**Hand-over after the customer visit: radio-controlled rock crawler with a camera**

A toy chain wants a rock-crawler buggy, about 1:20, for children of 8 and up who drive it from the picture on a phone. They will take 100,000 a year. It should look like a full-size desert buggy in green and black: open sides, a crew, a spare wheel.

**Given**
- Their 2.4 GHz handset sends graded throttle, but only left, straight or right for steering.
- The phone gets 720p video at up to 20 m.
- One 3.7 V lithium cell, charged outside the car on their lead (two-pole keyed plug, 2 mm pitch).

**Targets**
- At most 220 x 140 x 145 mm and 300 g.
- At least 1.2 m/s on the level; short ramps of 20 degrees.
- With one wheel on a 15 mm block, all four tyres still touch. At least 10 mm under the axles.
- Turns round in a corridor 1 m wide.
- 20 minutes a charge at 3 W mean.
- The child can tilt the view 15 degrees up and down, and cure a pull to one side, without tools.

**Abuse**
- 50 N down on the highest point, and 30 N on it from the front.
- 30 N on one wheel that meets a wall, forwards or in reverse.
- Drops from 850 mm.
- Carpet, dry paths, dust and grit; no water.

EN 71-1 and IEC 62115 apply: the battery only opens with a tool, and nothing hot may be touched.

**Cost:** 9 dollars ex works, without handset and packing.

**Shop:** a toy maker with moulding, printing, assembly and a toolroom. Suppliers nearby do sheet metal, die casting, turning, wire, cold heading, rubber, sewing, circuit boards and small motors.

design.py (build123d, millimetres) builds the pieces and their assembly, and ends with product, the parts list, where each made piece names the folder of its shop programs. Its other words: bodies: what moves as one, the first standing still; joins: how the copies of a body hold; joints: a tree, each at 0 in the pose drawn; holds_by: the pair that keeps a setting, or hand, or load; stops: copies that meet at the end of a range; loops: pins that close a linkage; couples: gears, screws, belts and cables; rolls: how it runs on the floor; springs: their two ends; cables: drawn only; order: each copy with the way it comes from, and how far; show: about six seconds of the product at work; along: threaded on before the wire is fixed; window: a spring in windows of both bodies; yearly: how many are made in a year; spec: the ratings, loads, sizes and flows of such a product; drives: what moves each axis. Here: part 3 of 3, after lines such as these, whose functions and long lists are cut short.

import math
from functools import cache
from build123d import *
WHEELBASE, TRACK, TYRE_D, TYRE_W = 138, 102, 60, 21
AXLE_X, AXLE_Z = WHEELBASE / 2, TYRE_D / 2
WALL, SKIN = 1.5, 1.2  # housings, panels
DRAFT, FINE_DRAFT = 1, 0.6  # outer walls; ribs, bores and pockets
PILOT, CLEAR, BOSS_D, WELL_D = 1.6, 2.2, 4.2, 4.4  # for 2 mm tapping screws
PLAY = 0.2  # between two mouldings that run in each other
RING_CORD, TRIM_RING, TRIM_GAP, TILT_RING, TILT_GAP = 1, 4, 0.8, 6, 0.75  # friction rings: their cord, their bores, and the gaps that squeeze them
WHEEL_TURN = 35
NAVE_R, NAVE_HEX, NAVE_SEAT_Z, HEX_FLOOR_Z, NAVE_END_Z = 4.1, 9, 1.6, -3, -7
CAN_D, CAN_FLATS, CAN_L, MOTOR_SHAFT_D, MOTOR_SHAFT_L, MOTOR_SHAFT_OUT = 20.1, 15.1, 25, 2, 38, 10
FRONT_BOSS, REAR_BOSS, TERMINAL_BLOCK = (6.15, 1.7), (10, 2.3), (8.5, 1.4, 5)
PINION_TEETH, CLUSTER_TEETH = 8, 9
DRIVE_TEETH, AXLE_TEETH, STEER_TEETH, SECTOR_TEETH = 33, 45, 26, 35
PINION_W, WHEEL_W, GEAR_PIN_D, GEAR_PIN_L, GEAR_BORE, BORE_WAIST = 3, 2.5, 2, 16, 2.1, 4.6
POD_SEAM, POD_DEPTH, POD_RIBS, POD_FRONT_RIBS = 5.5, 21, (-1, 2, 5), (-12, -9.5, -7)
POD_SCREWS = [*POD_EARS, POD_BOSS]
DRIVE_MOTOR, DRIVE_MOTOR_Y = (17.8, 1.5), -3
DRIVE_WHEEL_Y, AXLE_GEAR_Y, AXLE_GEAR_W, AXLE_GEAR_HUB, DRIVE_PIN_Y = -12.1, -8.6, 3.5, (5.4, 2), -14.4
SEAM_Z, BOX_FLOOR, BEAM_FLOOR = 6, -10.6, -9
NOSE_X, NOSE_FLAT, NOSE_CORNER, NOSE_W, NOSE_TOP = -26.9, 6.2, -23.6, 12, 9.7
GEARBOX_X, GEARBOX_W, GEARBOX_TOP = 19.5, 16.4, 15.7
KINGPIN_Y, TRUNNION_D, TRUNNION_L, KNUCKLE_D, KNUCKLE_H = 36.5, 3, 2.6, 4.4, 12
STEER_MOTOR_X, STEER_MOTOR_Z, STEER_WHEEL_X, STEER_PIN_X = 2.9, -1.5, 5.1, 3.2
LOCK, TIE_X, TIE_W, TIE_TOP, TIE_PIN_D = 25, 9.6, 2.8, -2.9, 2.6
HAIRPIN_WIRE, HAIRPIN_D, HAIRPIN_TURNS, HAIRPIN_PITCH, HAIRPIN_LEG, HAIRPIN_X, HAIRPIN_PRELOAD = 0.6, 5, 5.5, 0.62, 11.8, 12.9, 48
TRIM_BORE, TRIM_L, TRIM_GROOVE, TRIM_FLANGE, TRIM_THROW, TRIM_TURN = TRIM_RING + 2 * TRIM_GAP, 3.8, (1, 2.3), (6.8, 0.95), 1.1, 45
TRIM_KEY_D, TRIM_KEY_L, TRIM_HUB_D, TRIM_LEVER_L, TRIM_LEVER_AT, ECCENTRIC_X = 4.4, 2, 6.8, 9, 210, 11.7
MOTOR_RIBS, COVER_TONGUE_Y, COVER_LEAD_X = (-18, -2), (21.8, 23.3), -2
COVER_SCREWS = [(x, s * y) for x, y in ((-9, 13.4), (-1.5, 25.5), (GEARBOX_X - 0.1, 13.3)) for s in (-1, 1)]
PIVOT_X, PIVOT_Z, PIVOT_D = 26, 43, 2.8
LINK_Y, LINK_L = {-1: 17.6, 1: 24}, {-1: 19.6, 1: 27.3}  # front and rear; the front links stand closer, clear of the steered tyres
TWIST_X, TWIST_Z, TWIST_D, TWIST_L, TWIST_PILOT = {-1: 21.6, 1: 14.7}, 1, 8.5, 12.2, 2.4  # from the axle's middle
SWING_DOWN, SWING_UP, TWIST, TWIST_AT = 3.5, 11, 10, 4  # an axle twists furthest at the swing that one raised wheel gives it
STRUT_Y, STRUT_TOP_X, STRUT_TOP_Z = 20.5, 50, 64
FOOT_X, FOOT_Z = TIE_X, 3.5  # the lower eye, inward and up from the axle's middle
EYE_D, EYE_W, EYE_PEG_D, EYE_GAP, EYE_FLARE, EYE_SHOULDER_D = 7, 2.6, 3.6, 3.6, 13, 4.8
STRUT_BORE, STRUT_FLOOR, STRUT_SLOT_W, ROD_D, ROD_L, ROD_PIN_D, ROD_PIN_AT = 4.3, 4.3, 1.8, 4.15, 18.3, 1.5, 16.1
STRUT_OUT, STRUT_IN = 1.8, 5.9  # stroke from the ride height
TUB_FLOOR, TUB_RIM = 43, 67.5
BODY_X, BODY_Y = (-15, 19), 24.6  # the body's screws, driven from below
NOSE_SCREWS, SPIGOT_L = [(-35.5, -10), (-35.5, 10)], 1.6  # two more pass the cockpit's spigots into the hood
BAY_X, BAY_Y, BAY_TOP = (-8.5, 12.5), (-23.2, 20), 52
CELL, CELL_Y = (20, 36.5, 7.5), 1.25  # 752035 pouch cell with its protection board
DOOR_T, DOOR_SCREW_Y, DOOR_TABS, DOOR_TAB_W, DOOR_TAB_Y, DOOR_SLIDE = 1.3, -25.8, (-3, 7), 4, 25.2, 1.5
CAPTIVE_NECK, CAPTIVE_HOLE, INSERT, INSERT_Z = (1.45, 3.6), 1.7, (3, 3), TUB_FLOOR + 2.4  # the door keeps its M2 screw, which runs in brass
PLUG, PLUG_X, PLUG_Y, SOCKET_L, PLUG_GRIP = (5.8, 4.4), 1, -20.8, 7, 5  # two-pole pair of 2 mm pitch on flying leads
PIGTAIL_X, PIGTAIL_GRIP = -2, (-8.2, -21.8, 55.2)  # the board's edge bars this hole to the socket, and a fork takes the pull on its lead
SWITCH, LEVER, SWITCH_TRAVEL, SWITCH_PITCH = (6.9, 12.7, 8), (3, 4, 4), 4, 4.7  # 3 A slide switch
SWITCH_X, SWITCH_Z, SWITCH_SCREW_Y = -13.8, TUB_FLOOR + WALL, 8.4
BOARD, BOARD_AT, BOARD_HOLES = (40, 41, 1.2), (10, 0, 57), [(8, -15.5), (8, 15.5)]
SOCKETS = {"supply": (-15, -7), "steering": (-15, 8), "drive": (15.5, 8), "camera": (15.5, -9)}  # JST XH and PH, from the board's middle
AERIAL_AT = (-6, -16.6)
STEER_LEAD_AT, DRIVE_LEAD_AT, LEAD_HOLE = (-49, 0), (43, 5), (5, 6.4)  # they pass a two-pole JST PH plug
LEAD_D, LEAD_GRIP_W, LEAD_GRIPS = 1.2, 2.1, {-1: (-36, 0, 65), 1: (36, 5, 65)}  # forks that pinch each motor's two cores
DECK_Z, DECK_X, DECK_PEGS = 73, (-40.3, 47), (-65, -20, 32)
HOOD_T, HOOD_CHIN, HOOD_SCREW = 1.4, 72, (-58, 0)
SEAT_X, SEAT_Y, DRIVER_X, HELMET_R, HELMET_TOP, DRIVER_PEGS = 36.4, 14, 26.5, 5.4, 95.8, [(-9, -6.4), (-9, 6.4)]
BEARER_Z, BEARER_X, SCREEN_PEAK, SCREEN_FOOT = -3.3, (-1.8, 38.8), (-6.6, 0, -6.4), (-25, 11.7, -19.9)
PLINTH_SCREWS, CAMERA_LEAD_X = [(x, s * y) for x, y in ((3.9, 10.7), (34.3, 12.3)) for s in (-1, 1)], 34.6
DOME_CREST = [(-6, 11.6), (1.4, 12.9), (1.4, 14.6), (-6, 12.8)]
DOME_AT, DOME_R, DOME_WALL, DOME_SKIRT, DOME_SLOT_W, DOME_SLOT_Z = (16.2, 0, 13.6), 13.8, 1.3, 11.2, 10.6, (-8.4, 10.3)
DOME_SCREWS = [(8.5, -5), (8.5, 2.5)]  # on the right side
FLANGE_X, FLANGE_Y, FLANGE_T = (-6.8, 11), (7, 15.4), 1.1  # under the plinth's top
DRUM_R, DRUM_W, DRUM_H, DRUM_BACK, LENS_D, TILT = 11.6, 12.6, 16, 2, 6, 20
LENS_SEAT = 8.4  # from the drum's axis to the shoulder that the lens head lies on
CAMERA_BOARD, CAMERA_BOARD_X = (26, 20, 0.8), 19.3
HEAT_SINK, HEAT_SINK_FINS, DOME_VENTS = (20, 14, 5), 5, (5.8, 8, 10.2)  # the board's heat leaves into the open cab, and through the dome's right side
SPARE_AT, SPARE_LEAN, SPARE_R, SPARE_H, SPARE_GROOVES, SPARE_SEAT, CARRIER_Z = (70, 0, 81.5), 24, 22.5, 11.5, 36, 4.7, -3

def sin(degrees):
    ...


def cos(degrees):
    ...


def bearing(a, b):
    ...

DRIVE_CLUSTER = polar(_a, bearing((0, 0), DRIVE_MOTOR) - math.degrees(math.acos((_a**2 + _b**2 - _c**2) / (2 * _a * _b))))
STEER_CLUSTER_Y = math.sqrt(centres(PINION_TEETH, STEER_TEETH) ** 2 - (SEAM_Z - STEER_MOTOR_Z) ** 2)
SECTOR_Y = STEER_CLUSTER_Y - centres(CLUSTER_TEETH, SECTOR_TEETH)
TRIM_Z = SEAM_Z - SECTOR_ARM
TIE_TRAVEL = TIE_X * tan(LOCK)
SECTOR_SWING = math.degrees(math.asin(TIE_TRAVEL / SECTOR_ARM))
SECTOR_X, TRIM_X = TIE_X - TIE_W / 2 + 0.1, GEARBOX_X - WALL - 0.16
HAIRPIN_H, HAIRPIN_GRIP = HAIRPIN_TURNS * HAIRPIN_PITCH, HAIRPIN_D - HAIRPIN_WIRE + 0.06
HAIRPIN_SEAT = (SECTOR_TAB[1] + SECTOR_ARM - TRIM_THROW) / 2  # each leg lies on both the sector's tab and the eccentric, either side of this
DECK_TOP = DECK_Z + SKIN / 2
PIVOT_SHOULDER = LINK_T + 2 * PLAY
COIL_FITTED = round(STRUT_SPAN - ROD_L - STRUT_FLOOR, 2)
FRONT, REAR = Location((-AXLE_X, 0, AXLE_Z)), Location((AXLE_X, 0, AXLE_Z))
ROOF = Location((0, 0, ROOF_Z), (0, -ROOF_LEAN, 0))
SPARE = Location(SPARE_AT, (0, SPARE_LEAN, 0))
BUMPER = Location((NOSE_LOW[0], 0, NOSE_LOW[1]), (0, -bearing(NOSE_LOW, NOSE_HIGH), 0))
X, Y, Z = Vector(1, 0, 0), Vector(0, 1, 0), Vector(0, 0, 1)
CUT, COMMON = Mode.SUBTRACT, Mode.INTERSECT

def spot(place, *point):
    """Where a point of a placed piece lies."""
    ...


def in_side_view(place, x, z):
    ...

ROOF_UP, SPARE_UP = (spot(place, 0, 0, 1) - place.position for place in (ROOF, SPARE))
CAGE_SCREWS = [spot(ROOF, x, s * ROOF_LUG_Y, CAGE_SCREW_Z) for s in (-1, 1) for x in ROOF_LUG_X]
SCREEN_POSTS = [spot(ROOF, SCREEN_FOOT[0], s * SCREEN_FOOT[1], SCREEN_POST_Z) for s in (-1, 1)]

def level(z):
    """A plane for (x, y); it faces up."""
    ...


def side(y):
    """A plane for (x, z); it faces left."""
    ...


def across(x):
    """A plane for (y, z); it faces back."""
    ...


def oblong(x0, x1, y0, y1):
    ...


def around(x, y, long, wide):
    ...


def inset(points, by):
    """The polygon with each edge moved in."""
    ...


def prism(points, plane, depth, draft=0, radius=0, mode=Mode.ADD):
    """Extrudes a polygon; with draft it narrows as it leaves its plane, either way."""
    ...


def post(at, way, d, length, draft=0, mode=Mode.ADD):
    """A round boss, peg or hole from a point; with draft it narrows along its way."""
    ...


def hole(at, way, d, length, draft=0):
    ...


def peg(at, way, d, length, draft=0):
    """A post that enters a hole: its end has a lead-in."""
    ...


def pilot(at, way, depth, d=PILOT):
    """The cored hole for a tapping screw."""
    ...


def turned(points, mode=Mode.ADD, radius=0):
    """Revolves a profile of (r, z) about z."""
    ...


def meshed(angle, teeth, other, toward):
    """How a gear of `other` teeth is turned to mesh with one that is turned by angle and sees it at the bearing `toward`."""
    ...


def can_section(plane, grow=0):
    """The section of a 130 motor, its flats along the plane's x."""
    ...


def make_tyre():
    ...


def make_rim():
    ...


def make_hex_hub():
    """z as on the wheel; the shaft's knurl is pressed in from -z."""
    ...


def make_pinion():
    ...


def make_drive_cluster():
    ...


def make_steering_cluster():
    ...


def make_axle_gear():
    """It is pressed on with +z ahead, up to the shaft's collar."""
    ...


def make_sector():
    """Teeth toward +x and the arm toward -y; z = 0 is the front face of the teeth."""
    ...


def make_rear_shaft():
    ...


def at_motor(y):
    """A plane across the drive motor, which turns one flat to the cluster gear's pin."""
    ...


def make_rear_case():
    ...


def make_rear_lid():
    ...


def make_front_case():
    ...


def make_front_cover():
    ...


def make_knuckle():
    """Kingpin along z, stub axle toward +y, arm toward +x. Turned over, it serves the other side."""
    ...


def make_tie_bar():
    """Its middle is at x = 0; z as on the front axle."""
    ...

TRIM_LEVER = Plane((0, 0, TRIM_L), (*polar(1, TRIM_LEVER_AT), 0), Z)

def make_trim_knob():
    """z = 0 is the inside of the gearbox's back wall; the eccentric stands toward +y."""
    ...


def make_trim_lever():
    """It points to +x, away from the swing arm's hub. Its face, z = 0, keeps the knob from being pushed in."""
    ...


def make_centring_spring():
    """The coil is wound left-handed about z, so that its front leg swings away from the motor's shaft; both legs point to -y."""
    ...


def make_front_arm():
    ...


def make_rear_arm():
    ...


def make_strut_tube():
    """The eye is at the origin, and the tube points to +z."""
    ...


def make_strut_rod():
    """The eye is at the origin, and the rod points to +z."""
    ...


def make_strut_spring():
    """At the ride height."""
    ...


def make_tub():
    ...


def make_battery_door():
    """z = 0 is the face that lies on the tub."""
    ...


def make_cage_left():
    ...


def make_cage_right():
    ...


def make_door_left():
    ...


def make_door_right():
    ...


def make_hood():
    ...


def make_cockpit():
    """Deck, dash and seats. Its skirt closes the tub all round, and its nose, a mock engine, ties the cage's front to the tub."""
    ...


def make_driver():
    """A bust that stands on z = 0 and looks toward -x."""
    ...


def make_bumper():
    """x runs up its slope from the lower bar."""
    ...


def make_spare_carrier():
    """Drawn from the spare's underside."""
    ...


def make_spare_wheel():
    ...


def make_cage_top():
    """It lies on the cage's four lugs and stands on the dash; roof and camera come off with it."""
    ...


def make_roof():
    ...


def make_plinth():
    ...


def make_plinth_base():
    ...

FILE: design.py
def dome_body(r, past=0):
    """A bell about z, with the middle of its round top at the origin."""
    with BuildSketch(Plane.XZ) as section:
        with BuildLine():
            Polyline((0, r), (0, -DOME_SKIRT - past), (r, -DOME_SKIRT - past), (r, 0))
            RadiusArc((r, 0), (0, r), -r)
        make_face()
    return section.sketch


def dome_slot():
    with BuildSketch(across(-3)) as slot:
        with Locations((0, sum(DOME_SLOT_Z) / 2)):
            SlotOverall(DOME_SLOT_Z[1] - DOME_SLOT_Z[0], DOME_SLOT_W, rotation=90)
    return slot.sketch


def dome_half(s):
    """The half toward s * y, without its screw bosses."""
    half = lambda sketch: sketch if s > 0 else sketch.rotate(Axis.Z, 180)
    revolve(half(dome_body(DOME_R)), Axis.Z, 180)
    prism(DOME_CREST, side(0), -s * 0.9, radius=0.45)
    prism(oblong(*FLANGE_X, -DOME_SKIRT, FLANGE_T - DOME_SKIRT), side(s * FLANGE_Y[0]), s * (FLANGE_Y[0] - FLANGE_Y[1]), FINE_DRAFT)
    revolve(dome_body(DOME_R - DOME_WALL, 1), Axis.Z, mode=CUT)
    extrude(dome_slot(), -15, mode=CUT)
    seat = DRUM_W / 2 + TILT_GAP
    post((0, s * seat, 0), s * Y, TILT_RING + 2.6, DOME_R - DOME_WALL - seat, -DRAFT)
    hole((0, s * seat, 0), s * Y, TILT_RING + PLAY, DOME_R - DOME_WALL - seat - 0.1, FINE_DRAFT)


@cache
def make_dome_left():
    with BuildPart() as dome:
        dome_half(-1)
        with BuildPart(mode=Mode.PRIVATE) as bosses:
            for x, z in DOME_SCREWS:
                post((x, 0, z), -Y, BOSS_D - 0.2, DOME_R, -FINE_DRAFT)
            for s, (boss_x, boss_z) in zip((-1, 1), DOME_SCREWS):  # the drum's back meets these at the ends of its tilt; a web ties each to a boss
                x, z = in_side_view(Rotation(0, s * TILT, 0), DRUM_BACK + 1.03, s * 5.8)
                post((x, 1.6 - DRUM_W / 2, z), -Y, 2, DOME_R, -FINE_DRAFT)
                prism([(x, z - 0.6), (boss_x, boss_z - 0.6), (boss_x, boss_z + 0.6), (x, z + 0.6)], side(1.6 - DRUM_W / 2), DOME_R, -FINE_DRAFT)
            revolve(dome_body(DOME_R - 0.5), Axis.Z, mode=COMMON)
        add(bosses.part)
        for x, z in DOME_SCREWS:
            pilot((x, 0, z), -Y, 7.5)
    return dome.part


@cache
def make_dome_right():
    with BuildPart() as dome:
        dome_half(1)
        with BuildPart(mode=Mode.PRIVATE) as wells:
            for x, z in DOME_SCREWS:
                post((x, 0, z), Y, WELL_D + 1.9, DOME_R, -FINE_DRAFT)
            revolve(dome_body(DOME_R - 0.5), Axis.Z, mode=COMMON)
        add(wells.part)
        for x, z in DOME_SCREWS:
            hole((x, SKIN, z), Y, WELL_D - 0.1, DOME_R, -FINE_DRAFT)
            hole((x, 0, z), Y, CLEAR, SKIN)
        for z in DOME_VENTS:
            prism(around(1, z, 6, 1.1), side(3), -DOME_R, -FINE_DRAFT, 0.4, CUT)
    return dome.part


@cache
def make_lens_drum():
    """It turns about y, and looks toward -x."""
    shell = oblong(-DRUM_W / 2, DRUM_W / 2, -DRUM_H / 2, DRUM_H / 2)
    with BuildPart() as drum:
        prism(shell, across(0), -DRUM_R, FINE_DRAFT, 1.5)
        Sphere(DRUM_R, rotation=(0, 90, 0), mode=COMMON)
        prism(shell, across(0), DRUM_BACK, radius=1.5)
        for way in (Y, -Y):
            post(way * DRUM_W / 2, -way, TILT_RING + 2 * RING_CORD + 0.4, SKIN)  # cheeks that the friction rings bear on
        with BuildPart(mode=Mode.PRIVATE) as room:
            prism(inset(shell, SKIN), across(DRUM_BACK), -DRUM_BACK - LENS_SEAT, FINE_DRAFT, 0.5)
            Sphere(DRUM_R - SKIN, rotation=(0, 90, 0), mode=COMMON)
        add(room.part, mode=CUT)
        for way in (Y, -Y):
            peg(way * DRUM_W / 2, way, TILT_RING - 0.05, 2.6)
        hole((-LENS_SEAT, 0, 0), -X, LENS_D + 0.1, 4)
        hole((-LENS_SEAT - 1.4, 0, 0), -X, LENS_D + 1.6, 3, -20)  # lens hood
    return drum.part


@cache
def make_main_board():
    with BuildPart() as board:
        prism(oblong(-BOARD[0] / 2, BOARD[0] / 2, -BOARD[1] / 2, BOARD[1] / 2), level(0), BOARD[2])
        for x, y in BOARD_HOLES:
            hole((x, y, 0), Z, CLEAR, BOARD[2])
    return board.part


# Bought parts


def screw(d, length, head, height, washer=0, plain=None, point=0.8):
    """A screw with a cross recess; its head bears on z = 0. plain: diameter and length of a shoulder or neck; point: its length in diameters."""
    collar = [(washer / 2, 0), (washer / 2, 0.5), (head / 2, 0.5)] if washer else [(head / 2, 0)]
    shank = [(d / 2, -plain[1]), (plain[0] / 2, -plain[1]), (plain[0] / 2, 0)] if plain else [(d / 2, 0)]
    with BuildPart() as part:
        turned([(0, -length), ((1 - point) * d / 2, -length), (d / 2, point * d - length), *shank, *collar, (head / 2, 0.58 * height), (0.34 * head, height), (0, height)])
        with Locations((0, 0, height)):
            for turn in (0, 90):
                Box(0.55 * head, 0.14 * head, height, rotation=(0, 0, turn), mode=CUT)
    return part.part


@cache
def make_screw():
    return screw(2, 6, 3.8, 1.66)


@cache
def make_washer_screw():
    return screw(2, 6, 3.4, 1.7, 5.3)


@cache
def make_twist_screw():
    return screw(3, 8, 5.4, 2.4, 10)


@cache
def make_pivot_screw():
    return screw(2, 10, 4, 1.4, plain=(PIVOT_D, PIVOT_SHOULDER))


@cache
def make_long_screw():
    return screw(2, 14, 3.8, 1.66)


@cache
def make_door_screw():
    return screw(2, 6, 3.8, 1.6, plain=CAPTIVE_NECK, point=0.12)


@cache
def make_insert():
    with BuildPart() as insert:
        post((0, 0, 0), -Z, *INSERT)
        hole((0, 0, 0), -Z, 2, INSERT[1])
    return insert.part


def pin(d, length):
    with BuildPart() as part:
        post((0, 0, 0), Z, d, length)
        chamfer(part.edges().filter_by(GeomType.CIRCLE), 0.1 * d)
    return part.part


@cache
def make_strut_pin():
    """Plain at both ends, where it runs in the tube's slots; only its knurled middle grips the rod."""
    with BuildPart() as part:
        add(pin(ROD_PIN_D, 6))
        turned([(0, 1.8), (ROD_PIN_D / 2, 1.8), (ROD_PIN_D / 2 + 0.04, 2), (ROD_PIN_D / 2 + 0.04, 4), (ROD_PIN_D / 2, 4.2), (0, 4.2)])
    return part.part


@cache
def make_motor():
    """The can's front is z = 0, the shaft points to +z, and the terminal block stands toward +y."""
    with BuildPart() as motor:
        extrude(can_section(level(0)), -CAN_L)
        fillet(motor.faces().sort_by(Axis.Z)[-1].edges(), 0.8)
        post((0, 0, 0), Z, *FRONT_BOSS)
        post((0, 0, -CAN_L), -Z, *REAR_BOSS)
        wide, proud, long = TERMINAL_BLOCK
        prism(oblong(-wide / 2, wide / 2, 0, CAN_FLATS / 2 + proud), level(-CAN_L), long, radius=0.6)
        hole((0, 0, FRONT_BOSS[1]), -Z, MOTOR_SHAFT_D + 0.04, MOTOR_SHAFT_L)
    return motor.part


@cache
def make_motor_shaft():
    with BuildPart() as shaft:
        post((0, 0, MOTOR_SHAFT_OUT), -Z, MOTOR_SHAFT_D, MOTOR_SHAFT_L)
        chamfer(shaft.edges().group_by(Axis.Z)[-1], 0.2)
    return shaft.part


@cache
def make_capacitor():
    """In the motor's coordinates: it lies on the can, and its two legs reach the terminals."""
    with BuildPart() as part:
        post((0, CAN_FLATS / 2 + 0.02, TERMINAL_BLOCK[2] - CAN_L + 3), Y, 3.6, 1.4)
        for x in (-1.25, 1.25):
            post((x, CAN_FLATS / 2 + 0.7, TERMINAL_BLOCK[2] - CAN_L), Z, 0.45, 2.6)
    return part.part


@cache
def make_cell():
    with BuildPart() as cell:
        Box(*CELL, align=(Align.CENTER, Align.CENTER, Align.MIN))
        fillet(cell.edges().filter_by(Axis.Y), 2)
    return cell.part


@cache
def make_battery_socket():
    """Its mouth is z = 0."""
    plan = oblong(-PLUG[0] / 2, PLUG[0] / 2, -PLUG[1] / 2, PLUG[1] / 2)
    with BuildPart() as socket:
        prism(plan, level(0), SOCKET_L)
        prism(inset(plan, 0.6), level(0), 3.5, mode=CUT)
        prism(oblong(-0.7, 0.7, 0, PLUG[1]), level(0), 3, mode=CUT)  # keyway
    return socket.part


@cache
def make_battery_plug():
    plan = oblong(-PLUG[0] / 2, PLUG[0] / 2, -PLUG[1] / 2, PLUG[1] / 2)
    with BuildPart() as plug:
        prism(inset(plan, 0.6), level(0), 3.4)
        prism(oblong(-0.6, 0.6, 0, PLUG[1] / 2 - 0.1), level(0), 2.8)
        prism(inset(plan, 0.1), level(0), -PLUG_GRIP)
    return plug.part


@cache
def make_switch():
    """Its face lies on z = 0, and the lever points down."""
    with BuildPart() as switch:
        Box(*SWITCH, align=(Align.CENTER, Align.CENTER, Align.MIN))
        for y in (-SWITCH_PITCH, 0, SWITCH_PITCH):
            prism(oblong(-0.2, 0.2, y - 0.6, y + 0.6), level(SWITCH[2]), 3.2)
        Box(LEVER[0] + 0.1, LEVER[1] + SWITCH_TRAVEL, 2, mode=CUT)
    return switch.part


@cache
def make_switch_lever():
    with BuildPart() as lever:
        prism(oblong(-LEVER[0] / 2, LEVER[0] / 2, -LEVER[1] / 2, LEVER[1] / 2), level(-LEVER[2]), LEVER[2] + 0.95)
    return lever.part


@cache
def make_camera_board():
    long, wide, t = CAMERA_BOARD
    with BuildPart() as board:
        prism(oblong(-long / 2, long / 2, -wide / 2, wide / 2), level(0), t)
        prism(oblong(-1, 7.5, -5, 5), level(t), 1.2)  # radio's shield
        prism(oblong(-11, -8, -4, 4), level(t), 0.9)  # flex socket
    return board.part


@cache
def make_lens_head():
    """It looks along +z; z = 0 is the holder's front."""
    with BuildPart() as head:
        prism(oblong(-4, 4, -4, 4), level(0), -4, radius=0.5)
        post((0, 0, 0), Z, LENS_D, 2.4)
        hole((0, 0, 2.4), -Z, LENS_D - 1.4, 0.6, 50)
    return head.part


@cache
def make_heat_sink():
    """Its taped face is z = 0, and its fins hang along the car."""
    long, wide, high = HEAT_SINK
    with BuildPart() as sink:
        prism(around(0, 0, long, wide), level(0), -1)
        with BuildSketch():
            with GridLocations(0, (wide - 0.8) / (HEAT_SINK_FINS - 1), 1, HEAT_SINK_FINS):
                Rectangle(long, 0.8)
        extrude(amount=-high)
    return sink.part


@cache
def friction_ring(bore):
    with BuildPart() as ring:
        Torus((bore + RING_CORD) / 2, RING_CORD / 2)
    return ring.part


def facing(at, way, turn=None):
    """A place whose z points along way, and whose x along turn."""
    return Location(Plane(at, turn, way) if turn else Plane(at, z_dir=way))


def rear_gear(x, z, y, angle):
    return REAR * facing((x, y, z), Y, (cos(angle), 0, sin(angle)))


def front_gear(y, z, x, angle=0):
    return FRONT * facing((x, y, z), X, (0, cos(angle), sin(angle)))


SIDES = (-1, 1)
CORNERS = [(end, s) for end in SIDES for s in SIDES]  # front left, front right, rear left, rear right
WHEELS = [facing((end * AXLE_X, s * TRACK / 2, AXLE_Z), s * Y, (cos(WHEEL_TURN), 0, sin(WHEEL_TURN))) for end, s in CORNERS]
STRUT_TOPS = [Vector(end * STRUT_TOP_X, s * STRUT_Y, STRUT_TOP_Z) for end, s in CORNERS]
STRUT_FEET = [Vector(end * (AXLE_X - FOOT_X), s * STRUT_Y, AXLE_Z + FOOT_Z) for end, s in CORNERS]
TUBES = [facing(top, foot - top, Y.cross(foot - top)) for top, foot in zip(STRUT_TOPS, STRUT_FEET)]
RODS = [facing(foot, top - foot, Y.cross(top - foot)) for top, foot in zip(STRUT_TOPS, STRUT_FEET)]
DRIVE_TURN = meshed(0, AXLE_TEETH, CLUSTER_TEETH, bearing((0, 0), DRIVE_CLUSTER))
DRIVE_PINION_TURN = meshed(DRIVE_TURN, DRIVE_TEETH, PINION_TEETH, bearing(DRIVE_CLUSTER, DRIVE_MOTOR))
STEER_TURN = meshed(0, SECTOR_TEETH, CLUSTER_TEETH, 0)
STEER_PINION_TURN = meshed(STEER_TURN, STEER_TEETH, PINION_TEETH, bearing((STEER_CLUSTER_Y, SEAM_Z), (0, STEER_MOTOR_Z)))
DRIVE = REAR * Location(at_motor(DRIVE_MOTOR_Y))
STEER = front_gear(0, STEER_MOTOR_Z, STEER_MOTOR_X)
SECTOR = front_gear(SECTOR_Y, SEAM_Z, SECTOR_X)
HAIRPIN = front_gear(SECTOR_Y, SEAM_Z, HAIRPIN_X)
TRIM = front_gear(SECTOR_Y, TRIM_Z, TRIM_X)
DOME = ROOF * Location(DOME_AT)
BATTERY_PLUG = facing((PLUG_X, PLUG_Y, TUB_FLOOR + PLUG[0] / 2), X, Z)

if __name__ == "__main__":
    assembly = Compound(children=[
        Location() * make_tub(),  # Tub-1
        Location((0, 0, TUB_FLOOR)) * make_battery_door(),  # Battery door-1
        facing((sum(BAY_X) / 2, DOOR_SCREW_Y, TUB_FLOOR - DOOR_T), -Z) * make_door_screw(),  # Door screw-1
        facing((sum(BAY_X) / 2, DOOR_SCREW_Y, INSERT_Z), -Z) * make_insert(),  # Door insert-1
        Location((sum(BAY_X) / 2, CELL_Y, TUB_FLOOR)) * make_cell(),  # Cell-1
        BATTERY_PLUG * make_battery_socket(),  # Battery socket-1
        BATTERY_PLUG * make_battery_plug(),  # Battery plug-1
        Location((SWITCH_X, 0, SWITCH_Z)) * make_switch(),  # Power switch-1
        Location((SWITCH_X, SWITCH_TRAVEL / 2, SWITCH_Z)) * make_switch_lever(),  # Switch lever-1
        *[Location((SWITCH_X, s * SWITCH_SCREW_Y, SWITCH_Z + SWITCH[2])) * make_washer_screw() for s in SIDES],  # Switch screw
        Location(BOARD_AT) * make_main_board(),  # Main board-1
        *[Location(BOARD_AT) * Location((x, y, BOARD[2])) * make_screw() for x, y in BOARD_HOLES],  # Board screw
        FRONT * make_front_case(),  # Front case-1
        FRONT * make_front_cover(),  # Front cover-1
        *[FRONT * Location((x, y, SEAM_Z + WALL)) * make_screw() for x, y in COVER_SCREWS],  # Cover screw
        STEER * make_motor(),  # Steering motor-1
        STEER * make_motor_shaft(),  # Steering motor shaft-1
        DRIVE * make_motor(),  # Drive motor-1
        DRIVE * make_motor_shaft(),  # Drive motor shaft-1
        *[place * make_capacitor() for place in (STEER, DRIVE)],  # Suppression capacitor
        front_gear(0, STEER_MOTOR_Z, STEER_WHEEL_X - 0.25, STEER_PINION_TURN) * make_pinion(),  # Pinion-1
        rear_gear(*DRIVE_MOTOR, DRIVE_WHEEL_Y - 0.3 + PINION_W, DRIVE_PINION_TURN) * Rotation(180, 0, 0) * make_pinion(),  # Pinion-2
        front_gear(STEER_CLUSTER_Y, SEAM_Z, STEER_WHEEL_X, STEER_TURN) * make_steering_cluster(),  # Steering cluster gear-1
        SECTOR * make_sector(),  # Sector gear-1
        *[front_gear(y, SEAM_Z, STEER_PIN_X) * pin(GEAR_PIN_D, GEAR_PIN_L) for y in (STEER_CLUSTER_Y, SECTOR_Y)],  # Steering gear pin
        HAIRPIN * make_centring_spring(),  # Centring spring-1
        TRIM * make_trim_knob(),  # Trim knob-1
        TRIM * Location(TRIM_LEVER) * make_trim_lever(),  # Trim lever-1
        TRIM * Location((0, 0, TRIM_L + TRIM_KEY_L + SKIN)) * make_screw(),  # Trim screw-1
        FRONT * Location((TIE_X, 0, 0)) * make_tie_bar(),  # Tie bar-1
        *[FRONT * facing((0, s * KINGPIN_Y, 0), s * Z, X) * make_knuckle() for s in SIDES],  # Knuckle
        REAR * make_rear_case(),  # Rear case-1
        REAR * make_rear_lid(),  # Rear lid-1
        *[REAR * facing((x, POD_SEAM + WALL, z), Y) * make_screw() for x, z in POD_SCREWS],  # Lid screw
        rear_gear(*DRIVE_CLUSTER, DRIVE_PIN_Y, 0) * pin(GEAR_PIN_D, GEAR_PIN_L),  # Drive gear pin-1
        rear_gear(*DRIVE_CLUSTER, DRIVE_WHEEL_Y, DRIVE_TURN) * make_drive_cluster(),  # Drive cluster gear-1
        rear_gear(0, 0, AXLE_GEAR_Y, 0) * make_axle_gear(),  # Axle gear-1
        rear_gear(0, 0, 0, 0) * make_rear_shaft(),  # Rear shaft-1

        *[place * make_hex_hub() for place in WHEELS[2:]],  # Hex hub
        *[place * make_rim() for place in WHEELS],  # Rim
        *[place * make_tyre() for place in WHEELS],  # Tyre
        *[place * Location((0, 0, NAVE_SEAT_Z + 0.15 * (end < 0))) * make_washer_screw() for place, (end, _) in zip(WHEELS, CORNERS)],  # Wheel screw
        facing((-PIVOT_X, 0, PIVOT_Z), Z, -X) * make_front_arm(),  # Front swing arm-1
        facing((PIVOT_X, 0, PIVOT_Z), Z, X) * make_rear_arm(),  # Rear swing arm-1
        *[facing((end * (AXLE_X - TWIST_X[end] - TWIST_L), 0, AXLE_Z + TWIST_Z), -end * X) * make_twist_screw() for end in SIDES],  # Twist screw
        *[facing((end * PIVOT_X, s * (LINK_Y[end] - PLAY + PIVOT_SHOULDER), PIVOT_Z), s * Y) * make_pivot_screw() for end, s in CORNERS],  # Pivot screw
        *[place * make_strut_tube() for place in TUBES],  # Strut tube
        *[place * make_strut_rod() for place in RODS],  # Strut rod
        *[place * Location((0, 0, STRUT_FLOOR)) * make_strut_spring() for place in TUBES],  # Strut spring
        *[place * facing((0, -3, ROD_PIN_AT), Y, Z) * make_strut_pin() for place in RODS],  # Strut pin
        *[facing(at + s * Y * EYE_GAP / 2, s * Y) * make_washer_screw() for at, (_, s) in zip(STRUT_TOPS, CORNERS)],  # Upper eye screw
        *[facing(at + s * Y * EYE_GAP / 2, s * Y) * make_washer_screw() for at, (_, s) in zip(STRUT_FEET, CORNERS)],  # Lower eye screw
        Location() * make_cage_left(),  # Cage left-1
        Location() * make_cage_right(),  # Cage right-1
        *[facing((x, s * BODY_Y, TUB_RIM - WALL), -Z) * make_screw() for s in SIDES for x in BODY_X],  # Body screw
        Location() * make_door_left(),  # Side panel left-1
        Location() * make_door_right(),  # Side panel right-1
        Location() * make_cockpit(),  # Cockpit-1
        *[Location((DRIVER_X, s * SEAT_Y, DECK_TOP)) * make_driver() for s in SIDES],  # Driver figure
        Location() * make_hood(),  # Hood-1
        facing((*HOOD_SCREW, DECK_TOP - SKIN), -Z) * make_screw(),  # Hood screw-1
        *[facing((x, y, TUB_RIM - SPIGOT_L - WALL), -Z) * make_long_screw() for x, y in NOSE_SCREWS],  # Nose screw
        BUMPER * make_bumper(),  # Nose bumper-1
        SPARE * make_spare_carrier(),  # Spare carrier-1
        SPARE * make_spare_wheel(),  # Mock spare-1
        SPARE * Location((0, 0, SPARE_SEAT + SKIN)) * make_screw(),  # Spare screw-1
        ROOF * make_cage_top(),  # Cage top-1
        ROOF * make_roof(),  # Roof-1
        ROOF * make_plinth(),  # Camera plinth-1
        ROOF * make_plinth_base(),  # Plinth base-1
        *[ROOF * facing((x, y, BEARER_Z), -Z) * make_screw() for x, y in PLINTH_SCREWS],  # Roof screw
        *[Location(seat) * make_screw() for seat in CAGE_SCREWS],  # Cage screw
        *[facing(foot - ROOF_UP * SKIN, -ROOF_UP) * make_screw() for foot in SCREEN_POSTS],  # Screen screw
        ROOF * Location((CAMERA_BOARD_X, 0, 1)) * make_camera_board(),  # Camera board-1
        ROOF * Location((CAMERA_BOARD_X, 0, 1)) * make_heat_sink(),  # Heat sink-1
        DOME * make_dome_left(),  # Dome left-1
        DOME * make_dome_right(),  # Dome right-1
        *[DOME * facing((x, SKIN, z), Y) * make_screw() for x, z in DOME_SCREWS],  # Dome screw
        DOME * make_lens_drum(),  # Lens drum-1
        DOME * facing((-LENS_SEAT, 0, 0), -X, Y) * make_lens_head(),  # Lens head-1
        *[DOME * facing((0, s * (DRUM_W + TILT_GAP) / 2, 0), Y) * friction_ring(TILT_RING) for s in SIDES],  # Friction ring
        TRIM * Location((0, 0, sum(TRIM_GROOVE) / 2)) * friction_ring(TRIM_RING),  # Trim ring-1
    ])


def made(folder, material, finish):
    return {"folder": folder, "material": material, "finish": finish}


def unit(name, material, finish, grams):
    return {"bought": name, "material": material, "finish": finish, "grams": grams}


def tapping(name, d, length, grams, plain=0):
    """A cross-recess tapping screw as sold for toys; its thread starts `plain` under the head."""
    thread = {"male": True, "d": d, "pitch": -0.45 * d, "from": [0, 0, -plain], "to": [0, 0, -length]}
    return {**unit(f"{name}, cross recess", "steel", "blackened steel", grams), "threads": [thread]}


def copies(name, *numbers):
    return [f"{name}-{n}" for n in numbers]


def put(names, way=None, travel=0):
    step = {"put": [names] if isinstance(names, str) else names}
    return {**step, "from": list(way), "travel": travel} if way else step


def group(name, *steps):
    return {"group": name, "steps": list(steps)}


def hinge(name, on, moves, at, axis, span=None, **more):
    return {"name": name, "type": "hinge", "on": on, "moves": moves, "at": list(at), "axis": list(axis), **({"range": span} if span else {}), **more}


def lead(d, finish, *through):
    return {"d": d, "finish": finish, "through": [[body, list(at), list(way)] for body, at, way in through]}


def socket_top(name, dy=0):
    return Vector(BOARD_AT) + Vector(SOCKETS[name][0], SOCKETS[name][1] + dy, BOARD[2] + 6)


def switch_pin(k):
    return SWITCH_X, k * SWITCH_PITCH, SWITCH_Z + SWITCH[2] + 3.2


def in_grip(grip, s):
    return Vector(grip) + Y * s * (LEAD_GRIP_W - LEAD_D) / 2


BLACK, GLOSS, GREEN, NATURAL = "#232323 plastic", "#0c0c0c plastic", "#6fb862 plastic", "#efeadb plastic"
STRUTS = [f"{end} {s} strut" for end in ("front", "rear") for s in ("left", "right")]
AXLES = ["front axle", "front axle", "rear axle", "rear axle"]
STEERING_MOTOR = "brushed DC toy motor, 130 size with side terminals, 3.7 V, 9000 rpm at 0.08 A, stall 3.3 mN m at 1 A"
DRIVE_MOTOR_NAME = "brushed DC toy motor, 130 size with side terminals, 3.7 V, 13000 rpm, stall 3.7 mN m at 1.9 A"
SWITCH_NAME = "slide switch SPDT, 12.7 x 6.9, 4 mm travel, lever 4, 3 A"
PLUG_PAIR = "keyed battery connector pair, 2 poles, 2 mm pitch, 3 A"
SCREWS = ["Board", "Cover", "Trim", "Lid", "Body", "Hood", "Spare", "Roof", "Cage", "Screen", "Dome"]

product = {
    "name": "FPV camera RC rock crawler, toy car 1:20",
    "yearly": 100000,
    "pieces": {
        "Tub": made("tub", "ABS", BLACK),
        "Battery door": made("battery_door", "ABS", BLACK),
        "Main board": made("main_board", "FR4", "green"),
        "Front case": made("front_case", "ABS", BLACK),
        "Front cover": made("front_cover", "ABS", BLACK),
        "Pinion": made("pinion", "PA6", NATURAL),
        "Steering cluster gear": made("steering_cluster", "acetal (POM)", NATURAL),
        "Sector gear": made("sector", "PA6", NATURAL),
        "Centring spring": made("centring_spring", "stainless spring steel 301", "stainless steel"),
        "Trim knob": made("trim_knob", "acetal (POM)", NATURAL),
        "Trim lever": made("trim_lever", "acetal (POM)", BLACK),
        "Tie bar": made("tie_bar", "acetal (POM)", BLACK),
        "Knuckle": made("knuckle", "PA6", BLACK),
        "Rear case": made("rear_case", "ABS", BLACK),
        "Rear lid": made("rear_lid", "ABS", BLACK),
        "Drive cluster gear": made("drive_cluster", "acetal (POM)", NATURAL),
        "Axle gear": made("axle_gear", "PA6", NATURAL),
        "Rear shaft": made("rear_shaft", "cold-heading steel C10C", "zinc steel"),
        "Hex hub": made("hex_hub", "PA6", BLACK),
        "Rim": made("rim", "ABS", BLACK),
        "Tyre": made("tyre", "TPE", "black rubber"),
        "Front swing arm": made("front_arm", "PA6", BLACK),
        "Rear swing arm": made("rear_arm", "PA6", BLACK),
        "Strut tube": made("strut_tube", "ABS", BLACK),
        "Strut rod": made("strut_rod", "acetal (POM)", BLACK),
        "Strut spring": made("strut_spring", "stainless steel 304", "stainless steel"),
        "Cage left": made("cage_left", "ABS", BLACK),
        "Cage right": made("cage_right", "ABS", BLACK),
        "Side panel left": made("door_left", "ABS", GREEN),
        "Side panel right": made("door_right", "ABS", GREEN),
        "Cockpit": made("cockpit", "ABS", BLACK),
        "Driver figure": made("driver", "ABS", BLACK),
        "Hood": made("hood", "ABS", GREEN),
        "Nose bumper": made("bumper", "ABS", BLACK),
        "Spare carrier": made("spare_carrier", "ABS", BLACK),
        "Mock spare": made("spare_wheel", "ABS", BLACK),
        "Cage top": made("cage_top", "ABS", BLACK),
        "Roof": made("roof", "ABS", GREEN),
        "Camera plinth": made("plinth", "ABS", GLOSS),
        "Plinth base": made("plinth_base", "ABS", GLOSS),
        "Dome left": made("dome_left", "ABS", GLOSS),
        "Dome right": made("dome_right", "ABS", GLOSS),
        "Lens drum": made("lens_drum", "ABS", GLOSS),
        "Cell": unit("lithium polymer pouch cell 752035, 3.7 V, 0.4 Ah, 20C, with protection board, PTC thermistor and two leads", "foil pouch, lithium polymer", "silver foil", 11),
        "Battery socket": unit(PLUG_PAIR, "PA6", "white plastic", 0.2),
        "Battery plug": unit(PLUG_PAIR, "PA6", "white plastic", 0.15),
        "Power switch": unit(SWITCH_NAME, "zinc steel", "zinc steel", 1.54),
        "Switch lever": unit(SWITCH_NAME, "pom", "black plastic", 0.3),
        "Steering motor": unit(STEERING_MOTOR, "steel", "zinc steel", 16.1),
        "Steering motor shaft": unit(STEERING_MOTOR, "steel", "steel", 0.9),
        "Drive motor": unit(DRIVE_MOTOR_NAME, "steel", "zinc steel", 16.1),
        "Drive motor shaft": unit(DRIVE_MOTOR_NAME, "steel", "steel", 0.9),
        "Suppression capacitor": unit("ceramic capacitor 100 nF 50 V, leaded", "ceramic", "#c9792b plastic", 0.05),
        "Camera board": unit("Wi-Fi FPV camera module 720p, 3.7 V 0.9 W, with printed antenna", "FR4", "#1d3f8a plastic", 2.5),
        "Lens head": unit("720p fixed-focus camera head 8 x 8 on flex", "plastic and glass", "black plastic", 0.6),
        "Heat sink": unit("aluminium heat sink 20 x 14 x 5 with thermal tape", "aluminium 6063-T6", "black anodised", 1.6),
        "Friction ring": {"bought": f"ORING {TILT_RING}x{RING_CORD}"},
        "Trim ring": {"bought": f"ORING {TRIM_RING}x{RING_CORD}"},
        **{f"{name} gear pin": {"bought": f"ISO2338 {GEAR_PIN_D}x{GEAR_PIN_L}"} for name in ("Steering", "Drive")},
        "Strut pin": unit(f"solid pin {ROD_PIN_D} x 6, knurled in its middle third", "steel", "nickel steel", 0.08),
        **{f"{name} screw": {"bought": "TAPPING 2x6"} for name in SCREWS},
        "Nose screw": {"bought": "TAPPING 2x14"},
        **{f"{name} screw": tapping("washer-head tapping screw PWA 2x6", 2, 6, 0.27) for name in ("Wheel", "Upper eye", "Lower eye", "Switch")},
        "Twist screw": tapping("washer-head tapping screw PWA 3x8, washer 10", 3, 8, 0.95),
        "Pivot screw": tapping(f"shoulder tapping screw 2x10, shoulder {PIVOT_D}x{PIVOT_SHOULDER}", 2, 10, 0.4, PIVOT_SHOULDER),
        "Door screw": {  # it is screwed through the door once, which then lies on the plain neck
            **unit("captive machine screw M2x6 for battery doors, cross recess", "steel", "blackened steel", 0.2),
            "threads": [{"male": True, "d": 2, "pitch": 0.4, "from": [0, 0, -CAPTIVE_NECK[1]], "to": [0, 0, -6]}],
        },
        "Door insert": {"bought": f"INSERT M2x{INSERT[1]}"},
    },
    "bodies": {
        "frame": ["Tub-1"],
        "front arm": ["Front swing arm-1"],
        "rear arm": ["Rear swing arm-1"],
        "front axle": ["Front case-1", "Front cover-1", *copies("Cover screw", 1, 2, 3, 4, 5, 6), "Steering motor-1", "Suppression capacitor-1", *copies("Steering gear pin", 1, 2), "Twist screw-1", *copies("Lower eye screw", 1, 2)],
        "rear axle": ["Rear case-1", "Rear lid-1", *copies("Lid screw", 1, 2, 3), "Drive motor-1", "Suppression capacitor-2", "Drive gear pin-1", "Twist screw-2", *copies("Lower eye screw", 3, 4)],
        "steering rotor": ["Steering motor shaft-1", "Pinion-1"],
        "steering cluster": ["Steering cluster gear-1"],
        "sector": ["Sector gear-1"],
        "trim knob": ["Trim knob-1", "Trim ring-1", "Trim lever-1", "Trim screw-1"],
        "tie bar": ["Tie bar-1"],
        "left knuckle": ["Knuckle-1", "Wheel screw-1"],
        "right knuckle": ["Knuckle-2", "Wheel screw-2"],
        "left front wheel": ["Rim-1", "Tyre-1"],
        "right front wheel": ["Rim-2", "Tyre-2"],
        "drive rotor": ["Drive motor shaft-1", "Pinion-2"],
        "drive cluster": ["Drive cluster gear-1"],
        "rear wheels": ["Rear shaft-1", "Axle gear-1", *copies("Hex hub", 1, 2), *copies("Rim", 3, 4), *copies("Tyre", 3, 4), *copies("Wheel screw", 3, 4)],
        **{f"{name} tube": [f"Strut tube-{k}"] for k, name in enumerate(STRUTS, 1)},
        **{f"{name} rod": [f"Strut rod-{k}", f"Strut pin-{k}"] for k, name in enumerate(STRUTS, 1)},
        "lens": ["Lens drum-1", "Lens head-1", *copies("Friction ring", 1, 2)],
        "switch lever": ["Switch lever-1"],
    },
    "joins": [
        ["Pinion-1", "Steering motor shaft-1", "press"], ["Pinion-2", "Drive motor shaft-1", "press"],
        ["Suppression capacitor-1", "Steering motor-1", "solder"], ["Suppression capacitor-2", "Drive motor-1", "solder"],
        *[[name, "Rear shaft-1", "press"] for name in ("Axle gear-1", "Hex hub-1", "Hex hub-2")],
        *[[f"Strut pin-{k}", f"Strut rod-{k}", "press"] for k in (1, 2, 3, 4)],
        *[[f"Tyre-{k}", f"Rim-{k}", "press"] for k in (1, 2, 3, 4)],  # the beads are stretched over the rim into their seats
        *[[f"{name}-1", f"Cage {s}-1", "glue"] for s in ("left", "right") for name in ("Nose bumper", "Spare carrier", "Cockpit", f"Side panel {s}")],  # solvent cement on the pegs
        *[[name, "Cockpit-1", "glue"] for name in copies("Driver figure", 1, 2)],
        ["Camera board-1", "Plinth base-1", "glue"], ["Heat sink-1", "Camera board-1", "glue"], ["Lens head-1", "Lens drum-1", "glue"],  # adhesive film; thermal tape; a spot of resin
        ["Door insert-1", "Tub-1", "press"],  # set hot
    ],
    "joints": [
        hinge("front swing", "frame", "front arm", (-PIVOT_X, 0, PIVOT_Z), Y, [-SWING_DOWN, SWING_UP], lifted=True),
        hinge("rear swing", "frame", "rear arm", (PIVOT_X, 0, PIVOT_Z), -Y, [-SWING_DOWN, SWING_UP], lifted=True),
        hinge("front twist", "front arm", "front axle", spot(FRONT, TWIST_X[-1] + TWIST_L / 2, 0, TWIST_Z), X, [-TWIST, TWIST], lifted=True, after={"front swing": TWIST_AT}),
        hinge("rear twist", "rear arm", "rear axle", spot(REAR, -TWIST_X[1] - TWIST_L / 2, 0, TWIST_Z), X, [-TWIST, TWIST], lifted=True, after={"rear swing": TWIST_AT}),
        # The struts have no balls: at both ends a flared eye turns on its peg and rocks by up to EYE_FLARE
        *[{"name": f"{name} eye", "type": "ball", "on": "frame", "moves": f"{name} tube", "at": list(top), "axis": list(Y)} for name, top in zip(STRUTS, STRUT_TOPS)],
        *[{"name": name, "type": "slide", "on": f"{name} tube", "moves": f"{name} rod", "at": list(spot(rod, 0, 0, ROD_PIN_AT)), "axis": list((top - rod.position).normalized()), "range": [-STRUT_OUT, STRUT_IN]} for name, top, rod in zip(STRUTS, STRUT_TOPS, RODS)],
        hinge("steering", "front axle", "sector", SECTOR.position, X, [-SECTOR_SWING, SECTOR_SWING]),
        hinge("steering cluster", "front axle", "steering cluster", spot(FRONT, TIE_X, STEER_CLUSTER_Y, SEAM_Z), X),
        hinge("steering rotor", "front axle", "steering rotor", STEER.position, X),
        hinge("trim", "front axle", "trim knob", TRIM.position, X, [-TRIM_TURN, TRIM_TURN], holds_by=["Trim ring-1", "Front case-1"]),
        {"name": "tie bar", "type": "slide", "on": "front axle", "moves": "tie bar", "at": list(spot(FRONT, TIE_X, 0, TRIM_Z)), "axis": list(Y), "range": [-TIE_TRAVEL, TIE_TRAVEL]},
        *[hinge(f"{name} kingpin", "front axle", f"{name} knuckle", spot(FRONT, 0, s * KINGPIN_Y, 0), Z, [-LOCK, LOCK]) for name, s in zip(("left", "right"), SIDES)],
        *[hinge(f"{name} front wheel", f"{name} knuckle", f"{name} front wheel", place.position, -Y) for name, place in zip(("left", "right"), WHEELS)],
        hinge("rear wheels", "rear axle", "rear wheels", REAR.position, -Y),
        hinge("drive cluster", "rear axle", "drive cluster", spot(REAR, DRIVE_CLUSTER[0], AXLE_GEAR_Y, DRIVE_CLUSTER[1]), -Y),
        hinge("drive rotor", "rear axle", "drive rotor", DRIVE.position, -Y),
        hinge("camera tilt", "frame", "lens", DOME.position, Y, [-TILT, TILT], holds_by=["Friction ring-1", "Dome left-1"]),
        {"name": "power", "type": "slide", "on": "frame", "moves": "switch lever", "at": [SWITCH_X, 0, SWITCH_Z], "axis": list(-Y), "range": [0, SWITCH_TRAVEL], "holds_by": ["Switch lever-1", "Power switch-1"]},
    ],
    "stops": [
        *[{"joint": name, "at": at, "between": [f"Strut pin-{k}", f"Strut tube-{k}"]} for k, name in enumerate(STRUTS, 1) for at in (-STRUT_OUT, STRUT_IN)],
        *[{"joint": "tie bar", "at": s * TIE_TRAVEL, "between": ["Tie bar-1", "Front case-1"]} for s in SIDES],
        *[{"joint": f"{name} kingpin", "at": s * LOCK, "between": [f"Knuckle-{k}", "Front case-1"]} for k, name in enumerate(("left", "right"), 1) for s in SIDES],
        *[{"joint": "camera tilt", "at": s * TILT, "between": ["Lens drum-1", "Dome left-1"]} for s in SIDES],
        *[{"joint": "trim", "at": s * TRIM_TURN, "between": ["Trim knob-1", "Front case-1"]} for s in SIDES],
        *[{"joint": "power", "at": at, "between": ["Switch lever-1", "Power switch-1"]} for at in (0, SWITCH_TRAVEL)],
    ],
    "loops": [
        *[{"between": [f"{name} rod", axle], "at": list(foot), "axis": list(Y), "type": "ball"} for name, axle, foot in zip(STRUTS, AXLES, STRUT_FEET)],
        {"between": ["tie bar", "sector"], "at": list(spot(FRONT, TIE_X, SECTOR_Y, TRIM_Z)), "axis": list(X), "type": "slot", "along": list(Z)},
        *[{"between": [f"{name} knuckle", "tie bar"], "at": list(spot(FRONT, TIE_X, s * KINGPIN_Y, 0)), "axis": list(Z), "type": "slot", "along": list(X)} for name, s in zip(("left", "right"), SIDES)],
    ],
    "couples": [
        {"follows": "drive cluster", "drive": "rear wheels", "ratio": -AXLE_TEETH / CLUSTER_TEETH, "between": ["Drive cluster gear-1", "Axle gear-1"]},
        {"follows": "drive rotor", "drive": "drive cluster", "ratio": -DRIVE_TEETH / PINION_TEETH, "between": ["Pinion-2", "Drive cluster gear-1"]},
        {"follows": "steering cluster", "drive": "steering", "ratio": -SECTOR_TEETH / CLUSTER_TEETH, "between": ["Steering cluster gear-1", "Sector gear-1"]},
        {"follows": "steering rotor", "drive": "steering cluster", "ratio": -STEER_TEETH / PINION_TEETH, "between": ["Pinion-1", "Steering cluster gear-1"]},
    ],
    "springs": [
        *[{"copy": f"Strut spring-{k}", "from": [f"{name} tube", list(spot(place, 0, 0, STRUT_FLOOR))], "to": [f"{name} rod", list(spot(place, 0, 0, STRUT_FLOOR + COIL_FITTED))]} for k, (name, place) in enumerate(zip(STRUTS, TUBES), 1)],
        {"copy": "Centring spring-1", "from": ["trim knob", list(spot(HAIRPIN, HAIRPIN_D / 2, -HAIRPIN_SEAT, HAIRPIN_H))], "to": ["sector", list(spot(HAIRPIN, -HAIRPIN_D / 2, -HAIRPIN_SEAT, 0))], "window": True},
    ],
    "rolls": {"along": [-1, 0, 0], "wheels": [["left front wheel", "Tyre-1"], ["right front wheel", "Tyre-2"], ["rear wheels", "Tyre-3", "Tyre-4"]], "driven_by": "rear wheels"},
    # Reductions of 20.6:1 and 12.6:1, both 80% efficient; the peaks allow for 0.8 and 0.6 ohm in cell, leads and bridges. The steering is rated at the 0.6 A that holds it at lock
    "drives": [
        {"joint": "rear wheels", "by": ["Drive motor-1", "Drive motor shaft-1"], "rated": 0.012, "peak": 0.042, "speed": 3000},
        {"joint": "steering", "by": ["Steering motor-1", "Steering motor shaft-1"], "rated": 0.018, "peak": 0.028, "speed": 1400},
    ],
    # Rails: the cell gives 3.7 V, 2.9 A at most, through its plug and the power switch to the main board's supply socket. The board's boost converter makes 4.0 V, 0.3 A, from as little as 2.5 V;
    # from that a regulator makes 3.0 V, 30 mA, for radio and controller.
    # Drive motor: 1.4 A at stall, chopped at 1.7 A on a reversal, through bridge U4 (4 A), drive socket, two cores to the rear lid. The controller reads its current and lets go after 2 s of stall; a PTC fuse backs that up.
    # Steering motor: 0.9 A at stall, and 0.6 A by pulse width once at lock, through bridge U5 (1.8 A), steering socket, two cores to the front cover.
    # Camera board: 4.0 V, 0.23 A and the phone's commands, camera socket, three cores through deck and roof; a flex joins it to the lens head. The power switch cuts all of them.
    # Supply, motor and camera leads end in keyed JST plugs at the board, and a blob of hot-melt fixes each motor lead where it leaves its axle; neither is drawn
    "cables": [
        *[lead(
            1, colour, ("frame", (10.2 + 0.6 * s, CELL_Y - CELL[1] / 2, 49.4), (-0.2, -1, 0.2)), ("frame", (6.5, PLUG_Y + 1.2 - 0.5 * s, 49.6), -X), ("frame", (-3.5, PLUG_Y + 1.2 - 0.5 * s, 50), -X),
            ("frame", (-7.2 - 0.5 * s, PLUG_Y + 0.6 - 0.6 * s, 47.8), -Z), ("frame", spot(BATTERY_PLUG, -s, 0, -PLUG_GRIP), X),
        ) for colour, s in zip(("red pvc", "black pvc"), SIDES)],
        *[lead(  # their loop lets the pair be drawn out of the bay
            LEAD_D, colour, ("frame", spot(BATTERY_PLUG, s, 0, SOCKET_L), X), ("frame", (11.1 - 0.6 * s, PLUG_Y - 0.9 - 0.6 * s, 48.4), Z), ("frame", (7, PLUG_Y - 0.9 - 0.6 * s, 50.9), -X), ("frame", (2, PLUG_Y - 0.9 - 0.6 * s, 50.9), -X),
            ("frame", (PIGTAIL_X - 0.6, PLUG_Y - 0.9 - 0.6 * s, BAY_TOP + 0.8), (-1, 0, 1.2)), ("frame", in_grip(PIGTAIL_GRIP, -s), -X), *rest,
        ) for colour, s, rest in (
            ("red pvc", 1, [("frame", (-13.5, -15, 60), (0, 1, 0.6)), ("frame", switch_pin(-1), -Z)]),
            ("black pvc", -1, [("frame", (-12, -17.5, 62), (0, 0.5, 1)), ("frame", (-8.5, -12, 68.5), (1, 1, 0)), ("frame", socket_top("supply", -1.25), -Z)]),
        )],
        lead(LEAD_D, "red pvc", ("frame", switch_pin(0), Z), ("frame", (-10, -3, 68), (1, -1, 0)), ("frame", socket_top("supply", 1.25), -Z)),
        *[lead(
            LEAD_D, "black pvc", ("front axle", spot(STEER, 2.5 * s, CAN_FLATS / 2 + 1.4, TERMINAL_BLOCK[2] - CAN_L), X), ("front axle", spot(FRONT, -8, 0.7 * s, 7.2), X), ("front axle", spot(FRONT, COVER_LEAD_X, 0.7 * s, NOSE_TOP), (0.5, 0, 1)),
            ("front axle", spot(FRONT, 7, 0.7 * s, GEARBOX_TOP + 3), (1, 0, 0.4)), ("frame", (STEER_LEAD_AT[0], 0.7 * s, 60), (0.3, 0, 1)), ("frame", (-44, 0.7 * s, 64.4), X),
            ("frame", in_grip(LEAD_GRIPS[-1], s), X), ("frame", (-12, 8 + s, 68), X), ("frame", socket_top("steering", s), -Z),
        ) for s in SIDES],
        *[lead(
            LEAD_D, "black pvc", ("rear axle", spot(DRIVE, 2.5 * s, CAN_FLATS / 2 + 0.9, -CAN_L), Y), ("rear axle", spot(REAR, 12 + s, 28.5 + 0.7 * s, 11), (-1, 0, 0.2)), ("rear axle", spot(REAR, -4, 14, 13 + 0.7 * s), (-0.6, -1, 0.2)),
            ("frame", (DRIVE_LEAD_AT[0], DRIVE_LEAD_AT[1] + 0.7 * s, 60), (-0.3, 0, 1)), ("frame", in_grip(LEAD_GRIPS[1], s), (-1, 0, 0.2)), ("frame", (29.5, 7 + s, 68.5), -X), ("frame", socket_top("drive", s), -Z),
        ) for s in SIDES],
        *[lead(  # its loop lets the body be lifted and unplugged
            0.9, "black pvc", ("frame", spot(ROOF, CAMERA_BOARD_X + CAMERA_BOARD[0] / 2 - 0.5, k, 2.2), X), ("frame", spot(ROOF, CAMERA_LEAD_X, k, -1.5), -Z), ("frame", (CAMERA_LEAD_X, k, DECK_Z), -Z),
            ("frame", (29, k, 69), -X), ("frame", (9, k, 69), -X), ("frame", (4 - k, -4.5, 69), -Y), ("frame", (9, -9 - k, 69), X), ("frame", (20, -9 - 2 * k, 69), X), ("frame", socket_top("camera", -2 * k), -Z),
        ) for k in (-1, 0, 1)],
        lead(0.3, "#c9792b plastic", ("lens", spot(DOME, 4 - LENS_SEAT, 0, 0), X), ("frame", spot(DOME, 3.2, 0, -7), -Z), ("frame", spot(ROOF, CAMERA_BOARD_X - 8, 0, 2.3), -X)),
        lead(0.8, "white pvc", ("frame", Vector(BOARD_AT) + Vector(*AERIAL_AT, BOARD[2]), Z), ("frame", (12, -19, 68), X), ("frame", (29, -19, 68), X)),  # quarter-wave aerial
    ],
    "order": [
        put("Tub-1"), put("Door insert-1", -Z, 8),
        put(["Power switch-1", "Switch lever-1"], Z, 30), put(copies("Switch screw", 1, 2), Z, 25),
        put("Main board-1", Z, 15), put(copies("Board screw", 1, 2), Z, 20),
        group("steering motor", put(["Steering motor-1", "Steering motor shaft-1"]), put("Pinion-1", X, 10), put("Suppression capacitor-1", Z, 5)),
        group("steering cluster", put("Steering cluster gear-1"), put("Steering gear pin-1", X, 16)),
        group("sector", put("Sector gear-1"), put("Centring spring-1", X, 8), put("Steering gear pin-2", X, 16)),
        group("trim", put("Trim knob-1"), put("Trim ring-1", X, 6)),
        group(
            "front axle", put("Front case-1"), {"put": ["@trim"], "path": [[-TRIM_L - TRIM_KEY_L - 0.8, 0, 0], [0, 0, 18]]}, put("Trim lever-1", X, 6), put("Trim screw-1", X, 10),
            put("Tie bar-1", Z, 18), put(copies("Knuckle", 1, 2), Z, 18), put("@steering motor", Z, 20), put("@steering cluster", Z, 20), put("@sector", Z, 20),
            put("Front cover-1", Z, 14), put(copies("Cover screw", 1, 2, 3, 4, 5, 6), Z, 16),
            put("Front swing arm-1", X, 18), put("Twist screw-1", X, 12),
        ),
        put("@front axle", -Z, 30), put("Pivot screw-1", -Y, 10), put("Pivot screw-2", Y, 10),
        group("drive motor", put(["Drive motor-1", "Drive motor shaft-1"]), put("Pinion-2", -Y, 10), put("Suppression capacitor-2", at_motor(0).y_dir, 5)),
        group("rear shaft", put("Rear shaft-1"), put("Axle gear-1", -Y, 45)),
        group(
            "rear axle", put("Rear case-1"), put("Drive gear pin-1", Y, 22), put("Drive cluster gear-1", Y, 20), put("@rear shaft", Y, 55), put("@drive motor", Y, 20),
            put("Rear lid-1", Y, 50), put(copies("Lid screw", 1, 2, 3), Y, 40), put("Hex hub-1", -Y, 10), put("Hex hub-2", Y, 10),
            put("Rear swing arm-1", -X, 18), put("Twist screw-2", -X, 12),
        ),
        put("@rear axle", -Z, 30), put("Pivot screw-3", -Y, 10), put("Pivot screw-4", Y, 10),
        *[step for k, (name, top, foot, (_, s)) in enumerate(zip(STRUTS, STRUT_TOPS, STRUT_FEET, CORNERS), 1) for step in (
            group(name, put(f"Strut tube-{k}"), put(f"Strut spring-{k}", (foot - top).normalized(), 20), put(f"Strut rod-{k}", (foot - top).normalized(), 10), put(f"Strut pin-{k}", s * Y, 8)),
            put(f"@{name}", s * Y, 10), put([f"Upper eye screw-{k}", f"Lower eye screw-{k}"], s * Y, 10),
        )],
        group("lens", put("Lens drum-1"), put("Lens head-1", ROOF_UP.cross(-Y), 15), put("Friction ring-1", -Y, 6), put("Friction ring-2", Y, 6)),
        group("dome", put("Dome left-1"), put("@lens", Y, 14), put("Dome right-1", Y, 14), put(copies("Dome screw", 1, 2), Y, 20)),
        group("camera base", put("Plinth base-1"), put("Camera board-1", ROOF_UP, 5), put("Heat sink-1", -ROOF_UP, 5)),
        group("roof", put("Camera plinth-1"), put("@dome", -ROOF_UP, 32), put("@camera base", -ROOF_UP, 8), put("Roof-1", -ROOF_UP, 8), put("Cage top-1", -ROOF_UP, 8), put(copies("Roof screw", 1, 2, 3, 4), -ROOF_UP, 10)),
        group("cockpit", put("Cockpit-1"), put(copies("Driver figure", 1, 2), Z, 20), put("Hood-1", Z, 10), put("Hood screw-1", -Z, 14)),
        group("spare", put("Spare carrier-1"), put("Mock spare-1", SPARE_UP, 8), put("Spare screw-1", SPARE_UP, 14)),
        group("body", put("Cage right-1"), put("@cockpit", -Y, 10), put("@spare", -Y, 10), put("Nose bumper-1", -Y, 10), put("Cage left-1", -Y, 10),
              put("Side panel left-1", -Y, 6), put("Side panel right-1", Y, 6),
              put("@roof", ROOF_UP, 30), put(copies("Cage screw", 1, 2, 3, 4), Z, 10), put(copies("Screen screw", 1, 2), -ROOF_UP, 14)),
        put("@body", Z, 35), put(copies("Body screw", 1, 2, 3, 4), -Z, 32), put(copies("Nose screw", 1, 2), -Z, 40),
        *[step for k, (_, s) in enumerate(CORNERS, 1) for step in (
            group(f"wheel {k}", put(f"Rim-{k}"), put(f"Tyre-{k}", s * Y, 24)), put(f"@wheel {k}", s * Y, 16), put(f"Wheel screw-{k}", s * Y, 18),
        )],
        # The socket's leads are wired in with the switch; here the cell is plugged in outside, and the pair is tucked into the bay
        group("battery lead", put("Battery socket-1"), put("Battery plug-1", -X, 6)), put("@battery lead", -Z, 10), put("Cell-1", -Z, 12),
        {"put": ["Battery door-1"], "path": [[0, -DOOR_SLIDE, 0], [0, 0, -8]]}, put("Door screw-1", -Z, 10),
    ],
    "show": [
        {"move": {"camera tilt": -15, "power": SWITCH_TRAVEL}, "seconds": 0.5},
        {"move": {"rear wheels": 360, "steering": 20}, "seconds": 1.3},
        {"move": {"rear wheels": 720, "steering": -20, "camera tilt": 15}, "seconds": 1.3},
        {"move": {"rear wheels": 900, "steering": 0, "front swing": 6, "front twist": -6}, "seconds": 1},
        {"move": {"rear wheels": 1080, "front swing": 0, "front twist": 0, "rear swing": 6, "rear twist": -6}, "seconds": 1},
        {"move": {"rear wheels": 720, "rear swing": 0, "rear twist": 0, "camera tilt": 0}, "seconds": 1},
    ],
    "spec": {"grams": 250, "size": [198, 123, 129], "volts": 3.7, "watts": 3, "run_hours": 0.33, "use": "toy", "loads": [  # mass and running time are estimates
        {"on": "Dome left-1", "newtons": 50, "way": list(-Z)},  # a child leans on it
        {"on": "Dome left-1", "newtons": 30, "way": list(X)}, {"on": "Rim-1", "newtons": 30, "way": list(X)}, {"on": "Rim-4", "newtons": 30, "way": list(-X)},  # it rolls over, or runs one wheel into a wall
    ]},
}
